**Background**

Telephone installers need a white keystone telephone jack with six contacts and 110 punch-down terminals. It snaps into a wall plate or patch panel from behind. The installer connects unstripped solid cable wires with a standard impact tool; the user plugs in an ordinary modular telephone cord.

**Goals**

- Fit a 14.7 x 19.3 mm keystone opening in sheet 1.5 to 1.6 mm thick, with a face of 14.5 x 16.0 mm, within 0.2 mm.
- Go in by hand, come free with one finger at no more than 25 N, and stay in when pushed straight down.
- Take a six-position plug of 9.65 x 6.6 mm. Past its lead-in, the plug opening is 9.8 to 10.0 mm wide and 6.75 to 7.0 mm high. Its latch notch has steps 6.3 and 4.15 mm wide.
- Place six contacts at 1.02 mm pitch, within 0.05 mm, each pressing with at least 1 N, for 750 matings.
- Connect solid copper of 0.40 to 0.64 mm at the 110 pitch of 3.81 mm.

**Constraints**

- Openings may be as close as 27 mm. The jack may be 27 mm wide and 27 mm high, and reach 25 mm behind the panel's back.
- The cord may be pulled with 50 N.
- The tool strikes any terminal with 100 N, normally with the jack in a bench stand, but also in the panel when a wire is added later.
- Rating: 1.5 A per contact, 125 V AC, 1,000 V test, -10 to +60 °C indoors. Plastics are flame-retardant to V-0.
- Volume: 1,000,000 a year.
- The maker moulds and assembles small connectors. A mould may have at most two side actions, and no jack may need adjusting by hand.

**Design reasoning**

## What pushes on the jack

Sizes are in mm. They run rearward from the jack's face and upward from the nose's lower edge.

Three loads matter:

- **The cord** pulls forward with 50 N, through the plug's latch.
- **The tool** strikes down with 100 N. In a panel, the rearmost terminal is nearly 19 behind the shoulder, so the body becomes a cantilever.
- **The contacts** must press with 1 N after 750 bends, in a depth of only a few millimetres.

## Fitting cord and cable into 25 mm

| Choice | Option | Result |
|---|---|---|
| Terminal direction | In line with the plug | The contacts and their support end at 18.6. A board across their end and a 16.4 block reach 36.6, or 26.6 behind the panel. Too deep. |
| | **Square to the plug** | Ends at 31.9 |
| Terminal rows | One row of six along the axis | 22.9 long. Even starting at the nose's back, 12.8, it ends 25.7 behind the panel. |
| | **Two rows** | Each 15.24 long |
| Board level | Above the plug | Board and blocks would end at 34, plus 4.8 of latch below. Too high. |
| | **Below the plug** | 24.1 high overall |
| Conductors | One piece from plug to cable | Six different shapes |
| | **Springs, board and blades** | Two spring shapes and one blade shape |

The board lies flat under the plug and carries everything electrical. It slides into a tray behind the nose, and a cover closes the rear.

Each block has four slots, though only three are wired. The empty front slot earns its length: that end of the block reaches over the spring carrier's heel and holds it down. Without it, the block would start at 19.1, behind the heel's end.

## Getting 1 N without yielding the wire

The springs are 0.5 phosphor bronze wire. An arm slopes up at 25 degrees, a return bend of R1 joins it to a leg, and the leg runs back to the heel. A plug presses the arm down about 1.3, some 8.3 behind the face.

If the leg were held right behind the bend, only bend and arm would flex. That gives 201 mm³ / 337 N·mm² = 0.6 mm/N, so about 2.2 N and 1,200 MPa. Spring-temper wire yields near 800 MPa.

So the leg stays free as far as 15.8, and adds 202 mm³. The spring now gives 1.2 mm/N and presses with about 1.1 N. Stress at the heel is 1.1 x 7.5 / 0.0123 = 670 MPa, or an estimated 640 MPa once the large deflection is counted. The board has a bay 6.2 wide for the sinking legs.

The carrier's heel grips each leg over 2.8, ahead of the solder, so the solder doesn't carry the bending. A comb with slots 0.6 wide guides the tips, and the slots' sloping roofs hold them down.

Tails alternate between two rows 2.04 apart. In one row at 1.02 pitch, holes of 0.8 would leave only 0.22 of board between them.

## Cutting into an unstripped wire

Each blade is 0.4 thick, with a slot of 0.32 for copper of 0.40 and up. The wire seats about 1.25 above the slot's root. At 45 N a jaw sees 45 x 1.25 / 0.094 = 600 MPa, so short, wide jaws hold while the copper gives, if the strip's temper yields above that. The ends of the well in the block back them up.

The blade's head sits on a ledge in the block and its tail is soldered, so the blades also tie the block down when the tool is withdrawn.

## Holding the panel, and letting go

A fixed ridge 1.7 high hooks over the opening's upper edge. Below, a sprung arm carries a barb 1.0 deep. The panel has 1.8 of room between these catches and the shoulders.

The jack goes in tilted. From the corner at the top shoulder to the latch's tip is √(4.7² + 18.45²) = 19.0, which enters the 19.3 opening. A ramp of about 42 degrees then bends the latch as the jack swings level.

The barb is free after 1.5 of lift, and a pad stops it at 1.8. Bending strain there is 1.5 x 1.75 x 1.8 / 19² = 1.3%. The pad also limits how far a jack can be pushed down, to about 1.3, so the ridge keeps 0.4 of overlap.

## Carrying the blow

The blow passes from block to board, and from there to level lands in the tray. Floor ribs stand 0.1 to 0.25 below the board as a second support. The board grooves are 1.8 high, so a 1.6 board that is a tenth too thick still enters.

For punching in the panel, braces tie tray and nose together. The nose's side walls continue through them as webs 1.25 thick, and the board is slotted to clear them.

## Making a million

| Piece | Count | Material | Process and what it asks |
|---|---|---|---|
| Housing | 1 | White PC-ABS V0 | Moulded along the plug's axis; 0.5 degree draft; one slide each side |
| Rear cover | 1 | White PC-ABS V0 | Moulded in two halves; hooks on walls that flex |
| Board | 1 | FR4, 1.6 ± 0.08 | Plated, etched and routed; six tracks underneath, not yet in the model |
| Spring carrier | 1 | White PA6 V0 | Moulded, then staked; the nylon fills thin teeth and takes staking |
| Contact springs | 3 short, 3 long | Phosphor bronze, gold plated | Wire former; generous bend radii |
| Terminal blocks | 2 | White PC V0 | Moulded in side halves, with cores from above and below |
| Terminal blades | 6 | Phosphor bronze, tinned | Progressive die; not tumbled, to keep the jaws sharp |

Wire and strip are bought in; there are no screws.

## Closing it up

1. Slide the springs into the carrier and stake its heel over the legs.
2. Press three blades into each block until their heads seat. Barbs hold them.
3. Peg the carrier onto the board, then add the blocks, whose shoulders trap the heel.
4. Solder all twelve tails in one pass.
5. Slide the board in from behind.
6. Snap on the cover. Its two crush ribs press the board home.
7. Print the colour code, then test continuity and insulation.

## Check against the brief

- **Panel fit:** met. The face is 14.36 x 15.86 at its front, after draft, which takes 0.14 of the 0.2 allowed, and 14.5 x 16.0 at the panel. There is 1.8 of room for the sheet.
- **Release force:** met. With a rigid root, a finger 4 behind the shoulder needs about 16 N, against a limit of 25 N. The root's give should lower this to an estimated 6 N. Going in by hand is to be tested.
- **Pushed straight down:** met, with 0.4 of ridge overlap left.
- **Plug opening:** met at nominal size, missed once the mouldings' spread is counted. It is 10.0 x 6.85 at the face. The carrier's rails lie 0.07 below the sill, so it is 6.90 high where they begin, and 9.85 x 6.84 at the plug's stops. The board is bought to within 0.08, at a higher price, which keeps the height between 6.84 - 0.08 = 6.76 and 6.90 + 0.08 = 6.98. Within 6.75 to 7.0, that leaves only 0.01 to 0.02 for the mouldings' own spread, which is larger, so the rails must take their height from the housing instead of the board. The width starts at its upper limit of 10.0, and draft takes 0.15 of the 0.2 allowed, so the cavity must start about 0.06 narrower and have half the draft, which leaves 0.06 each way. With rails level with the sill, a board a tenth too thick would leave 6.61, which barely clears the plug. The notch steps are 6.3 and 4.15.
- **Contact pitch:** missed. The comb's side play of 0.05 uses the whole tolerance, and neighbours leaning opposite ways are 0.10 off. The slots must be narrower than 0.5 + 0.05 = 0.55; how narrow they can be before the tips stick has to be tested.
- **Contact force:** to be tested with a 1.6 board, missed with the thinnest. The estimate is 1.0 to 1.1 N, with almost no margin. The thinnest board, 1.52, lowers the springs by 0.08, which takes away about 0.07 N and leaves 1.0 - 0.07 = 0.93 N. Hardened beryllium copper, which is dearer but yields above 1,000 MPa, must replace the springs' phosphor bronze. It is 130 / 110 = 1.18 times as stiff, so the thinnest board should leave 1.18 x 0.93 = 1.10 N, which has to be tested. How to harden the bent springs without warping them has to be worked out.
- **750 matings:** to be tested.
- **Wire range and 110 pitch:** pitch met at 3.81; joints at both wire sizes to be tested.
- **Size:** met. It is 24.1 wide and 24.1 high, where 27 is allowed, and reaches at most 22.2 of the allowed 25 behind the panel.
- **Cord pull:** met by calculation. Each of two lips takes 25 N on about 1.2 mm², or 21 MPa, against a yield of about 55 MPa.
- **100 N blow:** to be tested, in the stand and in the panel. In the panel, estimated stress is 20 to 37 MPa, with local yielding at sharp corners and a set under 0.1. Those corners must be rounded.
- **1.5 A, 125 V, 1,000 V and temperature range:** to be tested.
- **V-0 plastics:** V-0 grades are chosen, but each keeps its rating only down to a stated thickness. Whether that covers the thinnest walls, such as the comb's teeth of 0.42, has to be confirmed with the suppliers.
- **Volume and labour:** two side actions at most, and no adjustment; met. A million a year isn't shown yet: mould cavities and assembly times have to be worked out.

Three weak spots remain. A tool's 150 N setting belongs in the stand, since in the panel it could set the tray by up to 0.7; the jack's instructions must say so. A plug without grooves at its unused outer positions overbends the outer springs. Those could then press with less than 1 N: does the buyer expect such plugs? And the wide tray rules out panels with openings closer than the jack's own 24.1.

The comb's narrower slots, the springs' beryllium copper, the plug opening's changes, the rounded corners and the board's tracks aren't yet in the model that follows. All must be settled by test and hold up release, as does the buyer's answer on plugs.

design.py (build123d, millimetres) builds the pieces and their assembly, and ends with product, the parts list, where each made piece names the folder of its shop programs. Its other words: bodies: what moves as one, the first standing still; joins: how the copies of a body hold; flexible: thin and springy; order: each copy with the way it comes from, and how far; show: about six seconds of the product at work; stands: false if it is held, hung or bolted down; mounted: what a wall, door or bench holds; set: formed after fitting; part_of: the larger machine; limbs: a latch, tab or flap that bends as part of its piece; yearly: how many are made in a year; spec: the ratings, loads, sizes and flows of such a product; tools: tool points with their payload.

FILE: design.py
"""Keystone telephone jack, 6P6C, with 110 punch-down terminals. The plug goes in along +y."""
from math import cos, radians, sin, tan

from build123d import *


DRAFT, PLAY, EDGE_R = 0.5, 0.05, 0.25

# Keystone face: nose, ridge and latch for a panel up to 1.6 thick with an opening of 14.7 x 19.3
NOSE_W, NOSE_H, NOSE_R = 14.5, 16, 0.4
CATCH_Y, SHOULDER_Y, BACK_Y = 8.2, 10, 12.8  # the panel lies between the first two
RIDGE_L, RIDGE_H, LAND = 2.9, 1.7, 0.4
EARS_W, EAR_Z = 18.8, 14.7
LATCH_W, LATCH_T, LATCH_Z, BARB_H = 12.2, 1.6, -3.8, 1
TIP_Y, TIP_T = 5.3, 0.25  # the tip is level with the arm's top, so that its ramp rides over a panel's sharp edge
ROOT_Y, ROOT_T, ROOT_Z, ROOT_R = 27.5, 2.5, -1.75, 0.4  # the arm thickens toward its root
GAP_W, GAP_TOP = 12.3, -0.85  # room for the latch to rise
PAD_Z = -0.4  # a pad under the nose stops the latch while the ridge still holds the panel

# Plug cavity: six-position modular jack (FCC part 68 F), for a plug of 9.65 x 6.6
PLUG_W, SILL_Z, ROOF_Z, SILL_Y, LEAD_IN = 10, 5.4, 12.25, 1.6, 0.25
STEP_W, STEP_Z, STEP_R, NOTCH_W, NOTCH_Z, LIP_Y = 6.3, 13.7, 0.4, 4.15, 15.25, 2.4
NOTCH_ROOF_Z = 14.9  # lower than at the mouth, for a wall that fills
STOP_X, STOP_Y, STOP_END, STOP_Z = 4.1, 8.6, 9.6, 11.3  # the plug's front meets these ribs, 6.2 behind the lips
CONTACT_PITCH = 1.02
EASE = 0.15  # the rooms further in are wider, so that no step meets the plug
CHANNEL_W, CHANNEL_Z0, CHANNEL_Z1 = 12, 1.2, 5.7  # takes the board's fork, and shuts the carrier in
NICHE_Y, NICHE_Z = 1.1, 4.7  # room under the sill for the springs' return bends
POCKET_W, POCKET_X, POCKET_Y, POCKET_Z0, POCKET_Z1 = 1.7, 5.2, 1.3, 13.4, 14.9  # cores out the upper corners

# Tray behind the nose
TRAY_W, TRAY_Z0, TRAY_Z1, REAR_Y, INSIDE_W = 22.8, -1.4, 6.3, 31.9, 19.9
RECESS_X, RECESS_D, RECESS_RIM = 9, 1, 1.2
WINDOW_Z0, WINDOW_Z1, WINDOW_X, SEAT_X = 1.15, 2.85, 10.5, 10.9
WINDOW_Y = 17  # the edge that the cover's hooks catch
FLOOR_Z, LEDGES_W, GROOVE_Y, GROOVE_Z = 0.15, 18.1, 11.9, 3.1  # narrow level lands take the edges of the thickest board
KEEPERS_W, KEEPER_Z0, KEEPER_Z1 = 16.9, 3.3, 4.55  # a keeper over each groove stiffens the wall
BRACE_Y, BRACE_Z = 15, 5.8  # braces tie the tray's walls to the nose against the punch-down blow
APRON_W = 12.2  # runs into the braces
RIB_X, RIB_W, APRON_Y = 4.25, 1.6, 18  # the floor is thick as far as the first tails, and ribbed from there to the latch's root

# Rear cover
COVER_Y, COVER_Z1, COVER_R = 15.2, 5.5, 0.6
COVER_T = 1.1  # thick enough to fill, and sunk into the tray's side
REAR_WALL_T, REAR_WALL_H = 1.2, 1.6
REAR_WALL_Y = REAR_Y - REAR_WALL_T
HOOK_L, HOOK_D, HOOK_H = 1.6, 0.6, 1.4
CRUSH_X, CRUSH_R = 7, 0.25  # two crush ribs press the board home and keep the hooks tight
SHELF_W, SHELF_D = 6.6, 1  # lies between floor and board, and keeps the cover at its height

# Board
BOARD_T, BOARD_Z, BOARD_W, BOARD_END = 1.6, 1.3, 19.4, 30.5  # bought to within 0.08 of this thickness
FORK_W, FORK_END, BOARD_R = 11.6, 12.1, 0.5  # the fork that carries the spring carrier
BAY_W, BAY_Y = 6.2, 14.8  # the springs' legs sink into this bay under a plug
WEB_SLOT_W, WEB_SLOT_Y = 1.8, 15.5  # a slot each side of the fork clears a brace's web
SPRING_HOLE, BLADE_HOLE, PEG_HOLE = 0.8, 1.1, 1.2
BOARD_TOP = BOARD_Z + BOARD_T
TAIL_L = BOARD_T + 0.8

# Contact springs: 1.1 N each at 640 MPa under a latched plug, 1.4 N at 770 MPa if it is forced onto the rails.
WIRE, SLOPE, ARM_L = 0.5, 25, 9.7
BEND_R, BEND_Y, BEND_Z = 1, 2.55, 3.65  # the return bend
LEG_SLOPE = 3  # the leg rises toward its tail
SHORT_TAIL_Y = 19.7
LONG_TAIL_Y = SHORT_TAIL_Y + 2 * CONTACT_PITCH
FLEX = 7

# Spring carrier: nylon, which fills the comb's thin teeth and can be staked
CARRIER_W, CARRIER_Y, RAIL_Z = 11.4, 2, 5.33  # its two rails carry the plug, just below the sill to allow for a thick board
DECK_T, DECK_Y, DECK_NOSE_L, DECK_NOSE_H = 1.7, 5.4, 2, 0.7
COMB_Y, COMB_Z0, COMB_Z1, COMB_SLOTS, GUIDE_W = 9.8, 5.8, 10.3, 8, 0.6
COMB_W, COMB_END = 10, 11.6
CARRIER_END, TUNNEL_W, TUNNEL_GAP = 15.1, 5.9, 0.15  # the springs' legs flex freely under the deck
HEEL_W, HEEL_H, HEEL_END = 7.2, 1.9, 18.6  # the terminal blocks' shoulders hold it on the board
CLAMP_Y, STAKE_H = 15.8, 0.23  # from here back, ribs under the heel are staked over the springs' legs
PEG_D, PEG_L, PEG_LEAD, PEG_X, PEG_Y = 1.1, 1.4, 0.15, 4.45, 6.8  # slip into the board and locate it

# Terminal blocks: 110 punch-down, for solid wire of 0.40 to 0.64. Heights are from the board.
SLOT_PITCH, SLOTS, WIRE_SLOT = 3.81, 4, 0.7
BLOCK_L = SLOTS * SLOT_PITCH
BLOCK_W, POST_W, BLOCK_X, BLOCK_Y = 6.2, 4.2, 5.95, 22.9
FOOT_W, FOOT_H = 4.5, HEEL_H  # clears the tray's keepers and the carrier's heel
HIP_Z, WAIST_Z, LEDGE_Z0, LEDGE_Z1 = 5.9, 7.3, 8.4, 9.7
FUNNEL_Z, FUNNEL, LOW_Z, TALL_Z, POST_R = 13.7, 0.8, 15.2, 16.4, 0.5
BEVEL_X, BEVEL_Y, PEAK_L = 0.6, 0.25, 0.8
BUMP_R, BUMP_H, BUMP_Z = 0.7, 0.3, 12.4
ARCH_L, ARCH_Z = 1.7, 3.1  # a little narrow, for end legs that fill
WELL_W, WELL_L = 1.05, 2.9  # takes the punch-down tool's blade; its ends back up the jaws
GRIP_W, GRIP_L, GRIP_Z0, GRIP_Z1, GRIP_LEAD = 0.45, 1.6, 4.6, 7.4, 0.5  # the slit that a blade's barbs bite into

# Insulation-displacement blades: the head bears on the top of the slit, and so ties the block to the board
BLADE_T, BLADE_W, BLADE_H, SHANK_W, TAIL_W, BLADE_R = 0.4, 2.7, 11.9, 1.5, 0.8, 0.15
JAW_SLOT, JAW_ROOT_Z, MOUTH_W, MOUTH_D = 0.32, 8.9, 1.4, 0.9  # short jaws press 45 N, so that it is the wire that gives
BARB_W, BARB_Z, BARB_RAMP = 1.8, 5.6, 0.8

SLOT_YS = [(i - (SLOTS - 1) / 2) * SLOT_PITCH for i in range(SLOTS)]
# Pin 1 is on the right. The odd pins have short legs; the front slot of each block stays empty.
SPRING_AT = {pin: ((3.5 - pin) * CONTACT_PITCH, SHORT_TAIL_Y if pin % 2 else LONG_TAIL_Y) for pin in range(1, 7)}
BLADE_AT = {pin: (BLOCK_X if pin < 4 else -BLOCK_X, BLOCK_Y + SLOT_YS[min(pin, 7 - pin)]) for pin in SPRING_AT}
PEG_AT = [(-PEG_X, PEG_Y), (PEG_X, PEG_Y)]
LOWEST = LATCH_Z - BARB_H


def drafted(width, z0, z1, y0, y1, x=0, radius=0):
    """A bar that has these sizes at y0 and narrows by the draft toward y1."""
    with BuildPart() as bar:
        with BuildSketch(Plane.XZ.offset(-y0)) as end:
            with Locations((x, (z0 + z1) / 2)):
                Rectangle(width, z1 - z0)
            if radius:
                fillet(end.vertices(), radius)
        extrude(amount=y0 - y1, taper=DRAFT)
    return bar.part


def block(x0, x1, y0, y1, z0, z1):
    """A square block between these faces."""
    return Solid.make_box(x1 - x0, y1 - y0, z1 - z0, Plane((x0, y0, z0)))


def both_sides(shape):
    return [shape, shape.mirror(Plane.YZ)]


def nose_rooms():
    """What is hollow in the housing's nose, seen from behind."""
    return [
        drafted(CHANNEL_W, CHANNEL_Z0, CHANNEL_Z1, BACK_Y, SILL_Y),  # board and carrier
        drafted(BAY_W, CHANNEL_Z0 + EASE, NICHE_Z, SILL_Y, NICHE_Y),  # the springs' return bends
        drafted(COMB_W + 3 * EASE, SILL_Z, ROOF_Z + EASE, BACK_Y, STOP_END),  # the comb
        drafted(STEP_W + EASE, STOP_Z, NOTCH_ROOF_Z + PLAY, BACK_Y, LIP_Y),  # the plug's latch, behind the lips
        *both_sides(drafted(POCKET_W, POCKET_Z0, POCKET_Z1, BACK_Y, POCKET_Y, x=POCKET_X, radius=NOSE_R)),
    ]


def front_rooms():
    """The gap over the housing's latch, and the recesses in its shoulders."""
    with BuildPart() as gap:
        for y, z0, z1 in ((CATCH_Y, LATCH_Z + LATCH_T, PAD_Z), (ROOT_Y, ROOT_Z, GAP_TOP)):
            with BuildSketch(Plane.XZ.offset(-y)):
                with Locations((0, (z0 + z1) / 2)):
                    Rectangle(GAP_W - 2 * (y - CATCH_Y) * tan(radians(DRAFT)), z1 - z0)
        loft()
        fillet(gap.edges().filter_by(Axis.X).group_by(Axis.Y)[-1], ROOT_R)
    return [
        gap.part,
        *both_sides(block(RECESS_X, TRAY_W / 2, SHOULDER_Y, SHOULDER_Y + RECESS_D, TRAY_Z0 + RECESS_RIM, TRAY_Z1 - RECESS_RIM)),
    ]


def side_rooms(out):
    """The cover's seat and the window beside the board on the housing's right, open as far as x = out."""
    return [
        block(SEAT_X, out, COVER_Y - EASE, REAR_Y, TRAY_Z0, COVER_Z1 + EASE),
        block(BOARD_W / 2, out, GROOVE_Y, WINDOW_Y, WINDOW_Z0, WINDOW_Z1),
        block(WINDOW_X, out, SHOULDER_Y + RECESS_D, GROOVE_Y, WINDOW_Z0, WINDOW_Z1),
    ]


def mouth(notch_z, wider=0):
    """The stepped outline of the plug cavity on the housing's face; the lips' corners are round."""
    with BuildSketch(Plane.XZ) as outline:
        for width, top in ((PLUG_W, ROOF_Z), (STEP_W, STEP_Z), (NOTCH_W, notch_z)):
            with Locations((0, (SILL_Z + top) / 2)):
                Rectangle(width + 2 * wider, top - SILL_Z + 2 * wider)
        for steps in outline.vertices().group_by(Axis.Y)[1:3]:
            fillet(steps.sort_by(Axis.X)[1:3], STEP_R - wider)
    return outline.sketch


def make_housing():
    """Origin: the middle of the nose's lower front edge."""
    with BuildPart() as housing:
        # Nose, straight where the panel sits, and the ears behind the panel
        add(drafted(NOSE_W, 0, NOSE_H, CATCH_Y, 0, radius=NOSE_R))
        fillet(housing.faces().sort_by(Axis.Y)[0].edges(), EDGE_R)
        extrude(housing.faces().sort_by(Axis.Y)[-1], SHOULDER_Y - CATCH_Y)
        add(drafted(NOSE_W, 0, NOSE_H, SHOULDER_Y, BACK_Y))
        add(drafted(EARS_W, EAR_Z, NOSE_H, SHOULDER_Y, BACK_Y, radius=EDGE_R))

        # Tray, with a keeper, a brace and a groove for the board each side, and a ribbed floor
        brace_w = WINDOW_X - CHANNEL_W / 2
        add(drafted(TRAY_W, TRAY_Z0, TRAY_Z1, SHOULDER_Y, REAR_Y, radius=EDGE_R))
        for width, z0, z1 in ((INSIDE_W, KEEPER_Z1, NOSE_H), (KEEPERS_W, BOARD_Z, NOSE_H), (LEDGES_W, FLOOR_Z, KEEPER_Z0)):
            add(drafted(width, z0, z1, REAR_Y, BACK_Y, radius=EDGE_R), mode=Mode.SUBTRACT)
        add(both_sides(drafted(brace_w, 0, BRACE_Z, BACK_Y, BRACE_Y, x=(CHANNEL_W + brace_w) / 2)))
        add(drafted(APRON_W, 0, CHANNEL_Z0, BACK_Y, APRON_Y))
        add(both_sides(drafted(RIB_W, 0, CHANNEL_Z0, BACK_Y, BOARD_END, x=RIB_X)))
        groove = block(-TRAY_W, TRAY_W, GROOVE_Y, REAR_Y, BOARD_Z, GROOVE_Z)
        groove -= drafted(NOSE_W, 0, NOSE_H, GROOVE_Y, REAR_Y)  # the nose's walls run on through the braces as webs
        add(groove & drafted(INSIDE_W, 0, NOSE_H, REAR_Y, GROOVE_Y), mode=Mode.SUBTRACT)
        add(block(-TRAY_W, TRAY_W, BOARD_END, REAR_Y, LOWEST, GROOVE_Z), mode=Mode.SUBTRACT)
        for room in side_rooms(TRAY_W):
            add(both_sides(room), mode=Mode.SUBTRACT)

        # Latch: an arm under the tray, rooted at the rear; what the gap leaves under the nose is its stop
        arm = drafted(LATCH_W, LATCH_Z, EASE, CATCH_Y, ROOT_Y + ROOT_T)
        add(arm.fillet(2 * ROOT_R, arm.edges().filter_by(Axis.X).group_by(Axis.Y)[-1].sort_by(Axis.Z)[:1]))
        for room in front_rooms():
            add(room, mode=Mode.SUBTRACT)

        # The latch's barb, and the fixed ridge on top
        with BuildSketch(Plane.YZ):
            top = LATCH_Z + LATCH_T
            Polygon((CATCH_Y, LOWEST), (CATCH_Y, top), (TIP_Y, top - PLAY / 2), (TIP_Y, top - TIP_T), (CATCH_Y - TIP_T, LOWEST), align=None)
            Polygon((CATCH_Y - RIDGE_L, NOSE_H - PLAY), (CATCH_Y, NOSE_H - PLAY), (CATCH_Y, NOSE_H + RIDGE_H),
                    (CATCH_Y - LAND, NOSE_H + RIDGE_H), align=None)
        extrude(amount=LATCH_W / 2, both=True)

        # Plug cavity, with its stepped notch, lead-in and stops
        add(drafted(PLUG_W, SILL_Z, ROOF_Z, 0, STOP_END), mode=Mode.SUBTRACT)
        extrude(mouth(NOTCH_ROOF_Z), -LIP_Y, taper=DRAFT, mode=Mode.SUBTRACT)
        extrude(mouth(NOTCH_Z, LEAD_IN), NOTCH_ROOF_Z - NOTCH_Z - LEAD_IN - PLAY, taper=45, mode=Mode.SUBTRACT)
        add(both_sides(block(STOP_X, PLUG_W / 2, STOP_Y, STOP_END, SILL_Z, STOP_Z)))
        for room in nose_rooms():
            add(room, mode=Mode.SUBTRACT)
    return housing.part


def make_rear_cover():
    """Origin: the middle of the rear wall's inner face, level with the board's underside."""
    inner, front, catch = SEAT_X + PLAY, COVER_Y - REAR_WALL_Y, WINDOW_Y - REAR_WALL_Y
    with BuildPart() as cover:
        with BuildSketch(mode=Mode.PRIVATE) as outside:
            with Locations((0, REAR_WALL_T)):
                Rectangle(2 * (inner + COVER_T), REAR_WALL_T - front, align=(Align.CENTER, Align.MAX))
            fillet(outside.vertices().group_by(Axis.Y)[-1], COVER_R)
        with BuildSketch(mode=Mode.PRIVATE) as inside:
            Rectangle(2 * inner, -2 * front, align=(Align.CENTER, Align.MAX))
        for height in (COVER_Z1 - BOARD_Z, TRAY_Z0 - BOARD_Z):
            extrude(outside.sketch, height, taper=DRAFT)
            extrude(inside.sketch, height, taper=-DRAFT, mode=Mode.SUBTRACT)
        fillet(cover.edges().filter_by(Axis.X).group_by(Axis.Z)[-1].group_by(Axis.Y)[0], COVER_R)
        # The rear wall is low, and tucks under the ends of the tray's walls
        add(block(-inner - PLAY, inner + PLAY, -LAND, REAR_WALL_T, REAR_WALL_H, COVER_Z1), mode=Mode.SUBTRACT)
        shelf = block(-SHELF_W / 2, SHELF_W / 2, -SHELF_D, PLAY, FLOOR_Z + PLAY - BOARD_Z, 0)
        add(shelf.chamfer(LAND, None, shelf.edges().filter_by(Axis.X).group_by(Axis.Y)[0].group_by(Axis.Z)[-1]))
        with Locations((-CRUSH_X, 0), (CRUSH_X, 0)):
            Cylinder(CRUSH_R, REAR_WALL_H, align=(Align.CENTER, Align.CENTER, Align.MIN))
        # Hooks catch in the housing's side windows
        with BuildSketch():
            Polygon((inner + PLAY, catch), (inner - HOOK_D, catch), (inner - HOOK_D, catch - LAND), (inner + PLAY, catch - HOOK_L), align=None)
            mirror(about=Plane.YZ)
        extrude(amount=HOOK_H)
    return cover.part


def board_outline():
    with BuildSketch() as outline:
        with Locations((0, BOARD_END)):
            Rectangle(FORK_W, BOARD_END - SILL_Y, align=(Align.CENTER, Align.MAX))
            Rectangle(BOARD_W, BOARD_END - FORK_END, align=(Align.CENTER, Align.MAX))
        Rectangle(BAY_W, BAY_Y, align=(Align.CENTER, Align.MIN), mode=Mode.SUBTRACT)
        with GridLocations(FORK_W + WEB_SLOT_W, 0, 2, 1):
            Rectangle(WEB_SLOT_W, WEB_SLOT_Y, align=(Align.CENTER, Align.MIN), mode=Mode.SUBTRACT)
        fillet(outline.vertices(), BOARD_R)
    return outline.sketch


def make_board():
    """Origin: on its underside, in the plane of the housing's face."""
    with BuildPart() as board:
        with BuildSketch():
            add(board_outline())
            for places, hole in ((SPRING_AT.values(), SPRING_HOLE), (BLADE_AT.values(), BLADE_HOLE), (PEG_AT, PEG_HOLE)):
                with Locations(*places):
                    Circle(hole / 2, mode=Mode.SUBTRACT)
        extrude(amount=BOARD_T)
    return board.part


def arm_top(y):
    """The height of the upper side of a spring's arm, at rest."""
    return BEND_Z + (BEND_R + WIRE / 2) / cos(radians(SLOPE)) + (y - BEND_Y) * tan(radians(SLOPE))


def leg_z(y):
    """The height of a spring's leg, at its centre."""
    return BEND_Z - BEND_R / cos(radians(LEG_SLOPE)) + (y - BEND_Y) * tan(radians(LEG_SLOPE))


def spring_runs(tail_y):
    """The straight lengths of a spring's tail and leg."""
    setback = BEND_R * tan(radians(90 + LEG_SLOPE) / 2)
    leg = (tail_y - BEND_Y - BEND_R * sin(radians(LEG_SLOPE))) / cos(radians(LEG_SLOPE))
    return leg_z(tail_y) - (BOARD_TOP - TAIL_L) - setback, leg - setback


def make_spring(tail_y):
    """Tail, leg, return bend and contact arm. Origin: the centre of the return bend."""
    tail_l, leg_l = spring_runs(tail_y)
    start = (tail_y - BEND_Y, BOARD_TOP - TAIL_L - BEND_Z)
    with BuildPart() as spring:
        with BuildLine(Plane.YZ):
            PolarLine(start, tail_l, 90)
            knee = CenterArc((start[0] - BEND_R, start[1] + tail_l), BEND_R, 0, 90 + LEG_SLOPE)
            PolarLine(knee @ 1, leg_l, 180 + LEG_SLOPE)
            bend = CenterArc((0, 0), BEND_R, 270 + LEG_SLOPE, SLOPE - LEG_SLOPE - 180)
            PolarLine(bend @ 1, ARM_L, SLOPE)
        with BuildSketch(Plane((0, *start))):
            Circle(WIRE / 2)
        sweep()
    return spring.part


def make_short_spring():
    return make_spring(SHORT_TAIL_Y)


def make_long_spring():
    return make_spring(LONG_TAIL_Y)


def carrier_rooms():
    """What is hollow in the spring carrier, seen from below: the legs' tunnel, the room under the teeth, and the slots."""
    with BuildPart() as rooms:
        with BuildSketch(Plane.YZ):
            Polygon((DECK_Y, 0), (CLAMP_Y, 0), *[(y, leg_z(y) + WIRE / 2 + TUNNEL_GAP - BOARD_TOP) for y in (CLAMP_Y, DECK_Y)], align=None)
        extrude(amount=TUNNEL_W / 2, both=True)
        add(block(-STOP_X, STOP_X, COMB_Y, COMB_END, 0, COMB_Z0 - BOARD_TOP))
        # The comb's slots go right through; the sloping roof of each holds a spring's tip down
        for i in range(COMB_SLOTS):
            with BuildSketch(Plane.YZ.offset((i - (COMB_SLOTS - 1) / 2) * CONTACT_PITCH)):
                Polygon((COMB_Y, 0), (COMB_END, 0), *[(y, arm_top(y) - BOARD_TOP) for y in (COMB_END, COMB_Y)], align=None)
            extrude(amount=GUIDE_W / 2, both=True)
    return rooms.part

def make_spring_carrier(staked=True):
    """Rails for the plug, a deck over the springs' legs, a comb for their tips, and a heel that clamps them.

    Origin: on its underside, in the plane of the housing's face."""
    rail_h = RAIL_Z - BOARD_TOP
    with BuildPart() as carrier:
        for width, y0, y1, top in ((CARRIER_W, CARRIER_Y, CARRIER_END, rail_h), (COMB_W, COMB_Y, COMB_END, COMB_Z1 - BOARD_TOP),
                                   (HEEL_W, COMB_END, HEEL_END, HEEL_H)):
            with BuildSketch():
                with Locations((0, y0)):
                    Rectangle(width, y1 - y0, align=(Align.CENTER, Align.MIN))
            extrude(amount=top, taper=DRAFT)
        chamfer(carrier.edges().filter_by(Axis.X).filter_by_position(Axis.Z, rail_h - PLAY, rail_h + PLAY).sort_by(Axis.Y)[0], LAND)
        # The deck lies low between the rails, and its nose slopes under the pressed arms; it hides the board
        with BuildSketch(Plane.YZ):
            Polygon((0, 0), (DECK_Y, 0), (DECK_Y, DECK_T - DECK_NOSE_H), (DECK_Y + DECK_NOSE_L, DECK_T), (COMB_Y, DECK_T),
                    (COMB_Y, rail_h), (0, rail_h), align=None)
        extrude(amount=STOP_X, both=True, mode=Mode.SUBTRACT)
        add(carrier_rooms(), mode=Mode.SUBTRACT)

        # Each leg has a round seat in the heel; as moulded, the seats are open below, between ribs that stand proud
        if not staked:
            add(block(-HEEL_W / 2, HEEL_W / 2, CLAMP_Y, HEEL_END, -STAKE_H, 0))
        with BuildSketch(Plane((0, CLAMP_Y, leg_z(CLAMP_Y) - BOARD_TOP)).rotated((LEG_SLOPE - 90, 0, 0))):
            with GridLocations(CONTACT_PITCH, 0, len(SPRING_AT), 1):
                Circle(WIRE / 2)
                if not staked:
                    Rectangle(WIRE, HEEL_H, align=(Align.CENTER, Align.MIN))
        extrude(amount=HEEL_END - CLAMP_Y + LAND, both=True, mode=Mode.SUBTRACT)

        with BuildSketch():
            with Locations(*PEG_AT):
                Circle(PEG_D / 2)
        extrude(amount=-PEG_L)
        chamfer(carrier.edges().group_by(Axis.Z)[0], PEG_LEAD)
    return carrier.part


def blade_wells():
    """The four ways for the blades through a terminal block: wide from both ends, a slit between."""
    with BuildPart() as wells:
        for z, depth in ((TALL_Z, GRIP_Z1 - TALL_Z), (0, GRIP_Z0)):
            with BuildSketch(Plane.XY.offset(z)):
                with GridLocations(0, SLOT_PITCH, 1, SLOTS):
                    Rectangle(WELL_W, WELL_L)
            extrude(amount=depth, taper=DRAFT)
        with BuildSketch(Plane.XY.offset(GRIP_Z0)):
            with GridLocations(0, SLOT_PITCH, 1, SLOTS):
                Rectangle(GRIP_W, GRIP_L)
        extrude(amount=GRIP_Z1 - GRIP_Z0)
        with BuildSketch(Plane.XZ):
            with Locations((0, GRIP_Z1)):
                Trapezoid(2 * GRIP_W, GRIP_LEAD, 60, rotation=180, align=(Align.CENTER, Align.MIN))
        lead_in = extrude(amount=GRIP_L / 2, both=True, mode=Mode.PRIVATE)
        with GridLocations(0, SLOT_PITCH, 1, SLOTS):
            add(lead_in)
    return wells.part


def make_terminal_block():
    """Origin: the middle of its foot."""
    body, post, half = BLOCK_W / 2, POST_W / 2, (SLOT_PITCH - WIRE_SLOT) / 2
    with BuildPart() as terminal:
        # Body with its waist, and the row of low posts
        with BuildSketch(Plane.XZ) as section:
            Polygon((0, 0), (FOOT_W / 2, 0), (FOOT_W / 2, FOOT_H), (body, FOOT_H), (body, HIP_Z), (post, WAIST_Z),
                    (body, LEDGE_Z0), (body, LEDGE_Z1), (post, LEDGE_Z1), (post, LOW_Z), (0, LOW_Z), align=None)
            mirror(about=Plane.YZ)
            fillet(section.vertices().group_by(Axis.Y)[-1], POST_R)
        extrude(amount=BLOCK_L / 2, both=True)

        # Room for each pair of slots, funnelled at the top, and an arch under each slot
        reach = SLOT_PITCH - half
        with BuildSketch(Plane.YZ):
            with GridLocations(2 * SLOT_PITCH, 0, 2, 1):
                Polygon((-reach, LEDGE_Z1), (reach, LEDGE_Z1), (reach, FUNNEL_Z), (reach + FUNNEL, LOW_Z),
                        (-reach - FUNNEL, LOW_Z), (-reach, FUNNEL_Z), align=None)
            with GridLocations(SLOT_PITCH, 0, SLOTS, 1):
                Rectangle(ARCH_L, ARCH_Z, align=(Align.CENTER, Align.MIN))
        extrude(amount=body, both=True, mode=Mode.SUBTRACT)

        # A tall post splits each pair of wires, and has a bump each side
        with BuildPart(mode=Mode.PRIVATE) as tall:
            for z, y in ((LEDGE_Z1, half), (FUNNEL_Z, half), (TALL_Z, PEAK_L / 2)):
                with BuildSketch(Plane.XY.offset(z)):
                    Polygon((0, -y), (post - BEVEL_X, -y), (post, BEVEL_Y - y), (post, y - BEVEL_Y), (post - BEVEL_X, y), (0, y), align=None)
                    mirror(about=Plane.YZ)
            loft(ruled=True)
            fillet(tall.edges().filter_by(Axis.Y).group_by(Axis.Z)[-1], POST_R)
            with Locations(*[(side * (post + BUMP_H - BUMP_R), 0, BUMP_Z) for side in (-1, 1)]):
                Sphere(BUMP_R, rotation=(0, 90, 0))
        with GridLocations(0, 2 * SLOT_PITCH, 1, 2):
            add(tall.part)
        add(blade_wells(), mode=Mode.SUBTRACT)
    return terminal.part


def blade_outline():
    """Corners of a blade without its slot, as (across, up, radius): tail, barbed shank, head and mouth."""
    shank, barb, head = SHANK_W / 2, BARB_W / 2, BLADE_W / 2
    side = [(TAIL_W / 2, -TAIL_L), (TAIL_W / 2, 0), (shank, 0),
            (shank, BARB_Z - BARB_RAMP), (barb, BARB_Z), (barb, BARB_Z + LAND), (shank, BARB_Z + LAND + EDGE_R),
            (shank, GRIP_Z1), (head, GRIP_Z1), (head, BLADE_H), (MOUTH_W / 2, BLADE_H)]
    side = [(u, v, BLADE_R) for u, v in side] + [(JAW_SLOT / 2, BLADE_H - MOUTH_D, 0)]
    return side + [(-u, v, radius) for u, v, radius in reversed(side)]


def make_terminal_blade():
    """Origin: the middle of the shank's foot, which stands on the board."""
    with BuildPart() as blade:
        with BuildSketch(Plane.YZ) as flat:
            Polygon(*[(u, v) for u, v, _ in blade_outline()], align=None)
            for u, v, radius in blade_outline():
                if radius:
                    fillet(flat.vertices().sort_by_distance((u, v, 0))[0], radius)
            with Locations((0, (JAW_ROOT_Z + BLADE_H) / 2)):
                SlotOverall(BLADE_H - JAW_ROOT_Z, JAW_SLOT, rotation=90, mode=Mode.SUBTRACT)
        extrude(amount=BLADE_T / 2, both=True)
    return blade.part


def at(x, y, z):
    """A place in the housing's frame; the latch's barb touches the floor."""
    return Location((x, y, z - LOWEST))


if __name__ == "__main__":
    short_spring, long_spring = make_short_spring(), make_long_spring()
    terminal_block, terminal_blade = make_terminal_block(), make_terminal_blade()
    assembly = Compound(children=[
        at(0, 0, 0) * make_housing(),  # Housing-1
        at(0, REAR_WALL_Y, BOARD_Z) * make_rear_cover(),  # Rear cover-1
        at(0, 0, BOARD_Z) * make_board(),  # Board-1
        at(0, 0, BOARD_TOP) * make_spring_carrier(),  # Spring carrier-1
        *[at(SPRING_AT[pin][0], BEND_Y, BEND_Z) * short_spring for pin in (1, 3, 5)],  # Short contact spring
        *[at(SPRING_AT[pin][0], BEND_Y, BEND_Z) * long_spring for pin in (2, 4, 6)],  # Long contact spring
        *[at(x, BLOCK_Y, BOARD_TOP) * terminal_block for x in (BLOCK_X, -BLOCK_X)],  # Terminal block
        *[at(x, y, BOARD_TOP) * terminal_blade for x, y in BLADE_AT.values()],  # Terminal blade
    ])

SPRINGS = [f"{kind} contact spring-{n}" for n in (1, 2, 3) for kind in ("Short", "Long")]  # by pin
BLADES = [f"Terminal blade-{pin}" for pin in BLADE_AT]
LATCH_ROOT, LATCH_LIFT = ROOT_Y - ROOT_R, 5.4  # the barb rises 1.8, until the pad stops it; 1.5 frees it

product = {
    "name": "Keystone telephone jack",
    "yearly": 1000000,
    "pieces": {
        "Housing": {"folder": "housing", "material": "PC-ABS V0", "finish": "white plastic"},
        "Rear cover": {"folder": "rear_cover", "material": "PC-ABS V0", "finish": "white plastic"},
        "Board": {"folder": "board", "material": "FR4", "finish": "green plastic"},
        "Spring carrier": {"folder": "spring_carrier", "material": "PA6 V0", "finish": "white plastic", "set": True},
        "Short contact spring": {"folder": "short_spring", "material": "phosphor bronze", "finish": "gold", "flexible": True},
        "Long contact spring": {"folder": "long_spring", "material": "phosphor bronze", "finish": "gold", "flexible": True},
        "Terminal block": {"folder": "terminal_block", "material": "PC V0", "finish": "white plastic"},
        "Terminal blade": {"folder": "terminal_blade", "material": "phosphor bronze", "finish": "tin"},
    },
    "bodies": {"body": ["Housing-1"]},
    "joins": [
        *[[copy, "Board-1", "solder"] for copy in SPRINGS + BLADES],
        *[[copy, f"Terminal block-{1 + i // 3}", "press"] for i, copy in enumerate(BLADES)],
        *[["Spring carrier-1", copy, "stake"] for copy in SPRINGS],
        ["Rear cover-1", "Housing-1", "snap"],
    ],
    "limbs": [
        {"name": "latch", "of": "Housing-1", "box": [[-GAP_W / 2, 0, LOWEST - LAND], [GAP_W / 2, LATCH_ROOT, ROOT_Z + EASE]],
         "at": [0, LATCH_ROOT, LATCH_Z + LATCH_T / 2 - LOWEST], "axis": [-1, 0, 0], "range": [0, LATCH_LIFT]},
        *[{"name": f"pin {pin} arm", "of": copy, "box": [[-WIRE, -2 * BEND_R, 0], [WIRE, ARM_L, ARM_L]],
           "at": [SPRING_AT[pin][0], BEND_Y, BEND_Z - LOWEST], "axis": [-1, 0, 0], "range": [0, FLEX]} for pin, copy in enumerate(SPRINGS, 1)],
    ],
    # Carrier and blocks hold their springs and blades in place; all twelve tails are then soldered in one pass
    "order": [
        {"group": "contacts", "steps": [
            {"put": SPRINGS},
            {"put": ["Spring carrier-1"], "from": [0, cos(radians(SLOPE)), sin(radians(SLOPE))], "travel": 15}]},
        *[{"group": f"terminals {n}", "steps": [
            {"put": [f"Terminal block-{n}"]},
            {"put": BLADES[3 * n - 3:3 * n], "from": [0, 0, 1], "travel": 20}]} for n in (1, 2)],
        {"group": "insert", "steps": [
            {"put": ["Board-1"]},
            *[{"put": [group], "from": [0, 0, 1], "travel": 6} for group in ("@contacts", "@terminals 1", "@terminals 2")]]},
        {"put": ["Housing-1"]},
        {"put": ["@insert"], "from": [0, 1, 0], "travel": 32},
        {"put": ["Rear cover-1"], "from": [0, 1, 0], "travel": 18},
    ],
    "show": [
        {"move": {"latch": LATCH_LIFT}, "seconds": 1.5},
        {"move": {"latch": 0}, "seconds": 0.5},
        {"move": {f"pin {pin} arm": FLEX for pin in SPRING_AT}, "seconds": 2},
        {"move": {f"pin {pin} arm": 0 for pin in SPRING_AT}, "seconds": 2},
    ],
    "stands": False,
    "mounted": ["Housing-1"],
    "part_of": "wall plate or patch panel",
    "spec": {
        "mates": [["Housing-1", "keystone jack"], ["Housing-1", "6P6C modular jack"], ["Terminal block-1", "110 punch-down"]],
        # Rewiring takes a punch-down tool. Like any keystone, the jack is tipped off its ridge before it is drawn out
        "swap": {"pull": [0, 1, 0], "grip": "Housing-1", "release": "latch", "tools": True},
        "amps": {copy: 1.5 for copy in (SPRINGS[0], SPRINGS[1], BLADES[0])},  # one of each piece; all six paths are alike
        "volts": 48,  # the line's supply; the insulation is rated at 125 V
        "watts": 0.5,  # its own loss with the rated current in all six paths
        "grams": 8,
        "size": [2 * (SEAT_X + PLAY + COVER_T), REAR_Y, BOARD_TOP + TALL_Z - LOWEST],
        # Both lips share the cord's pull
        "loads": [
            {"on": "Housing-1", "newtons": 50, "way": [0, -1, 0], "at": [STEP_W / 2, LIP_Y, STEP_Z - LOWEST]},  # a pull on the cord
            {"on": "Terminal block-1", "newtons": 100, "way": [0, 0, -1], "at": [*BLADE_AT[3], BOARD_TOP + LEDGE_Z1 - LOWEST]},  # punching down
        ],
    },
}
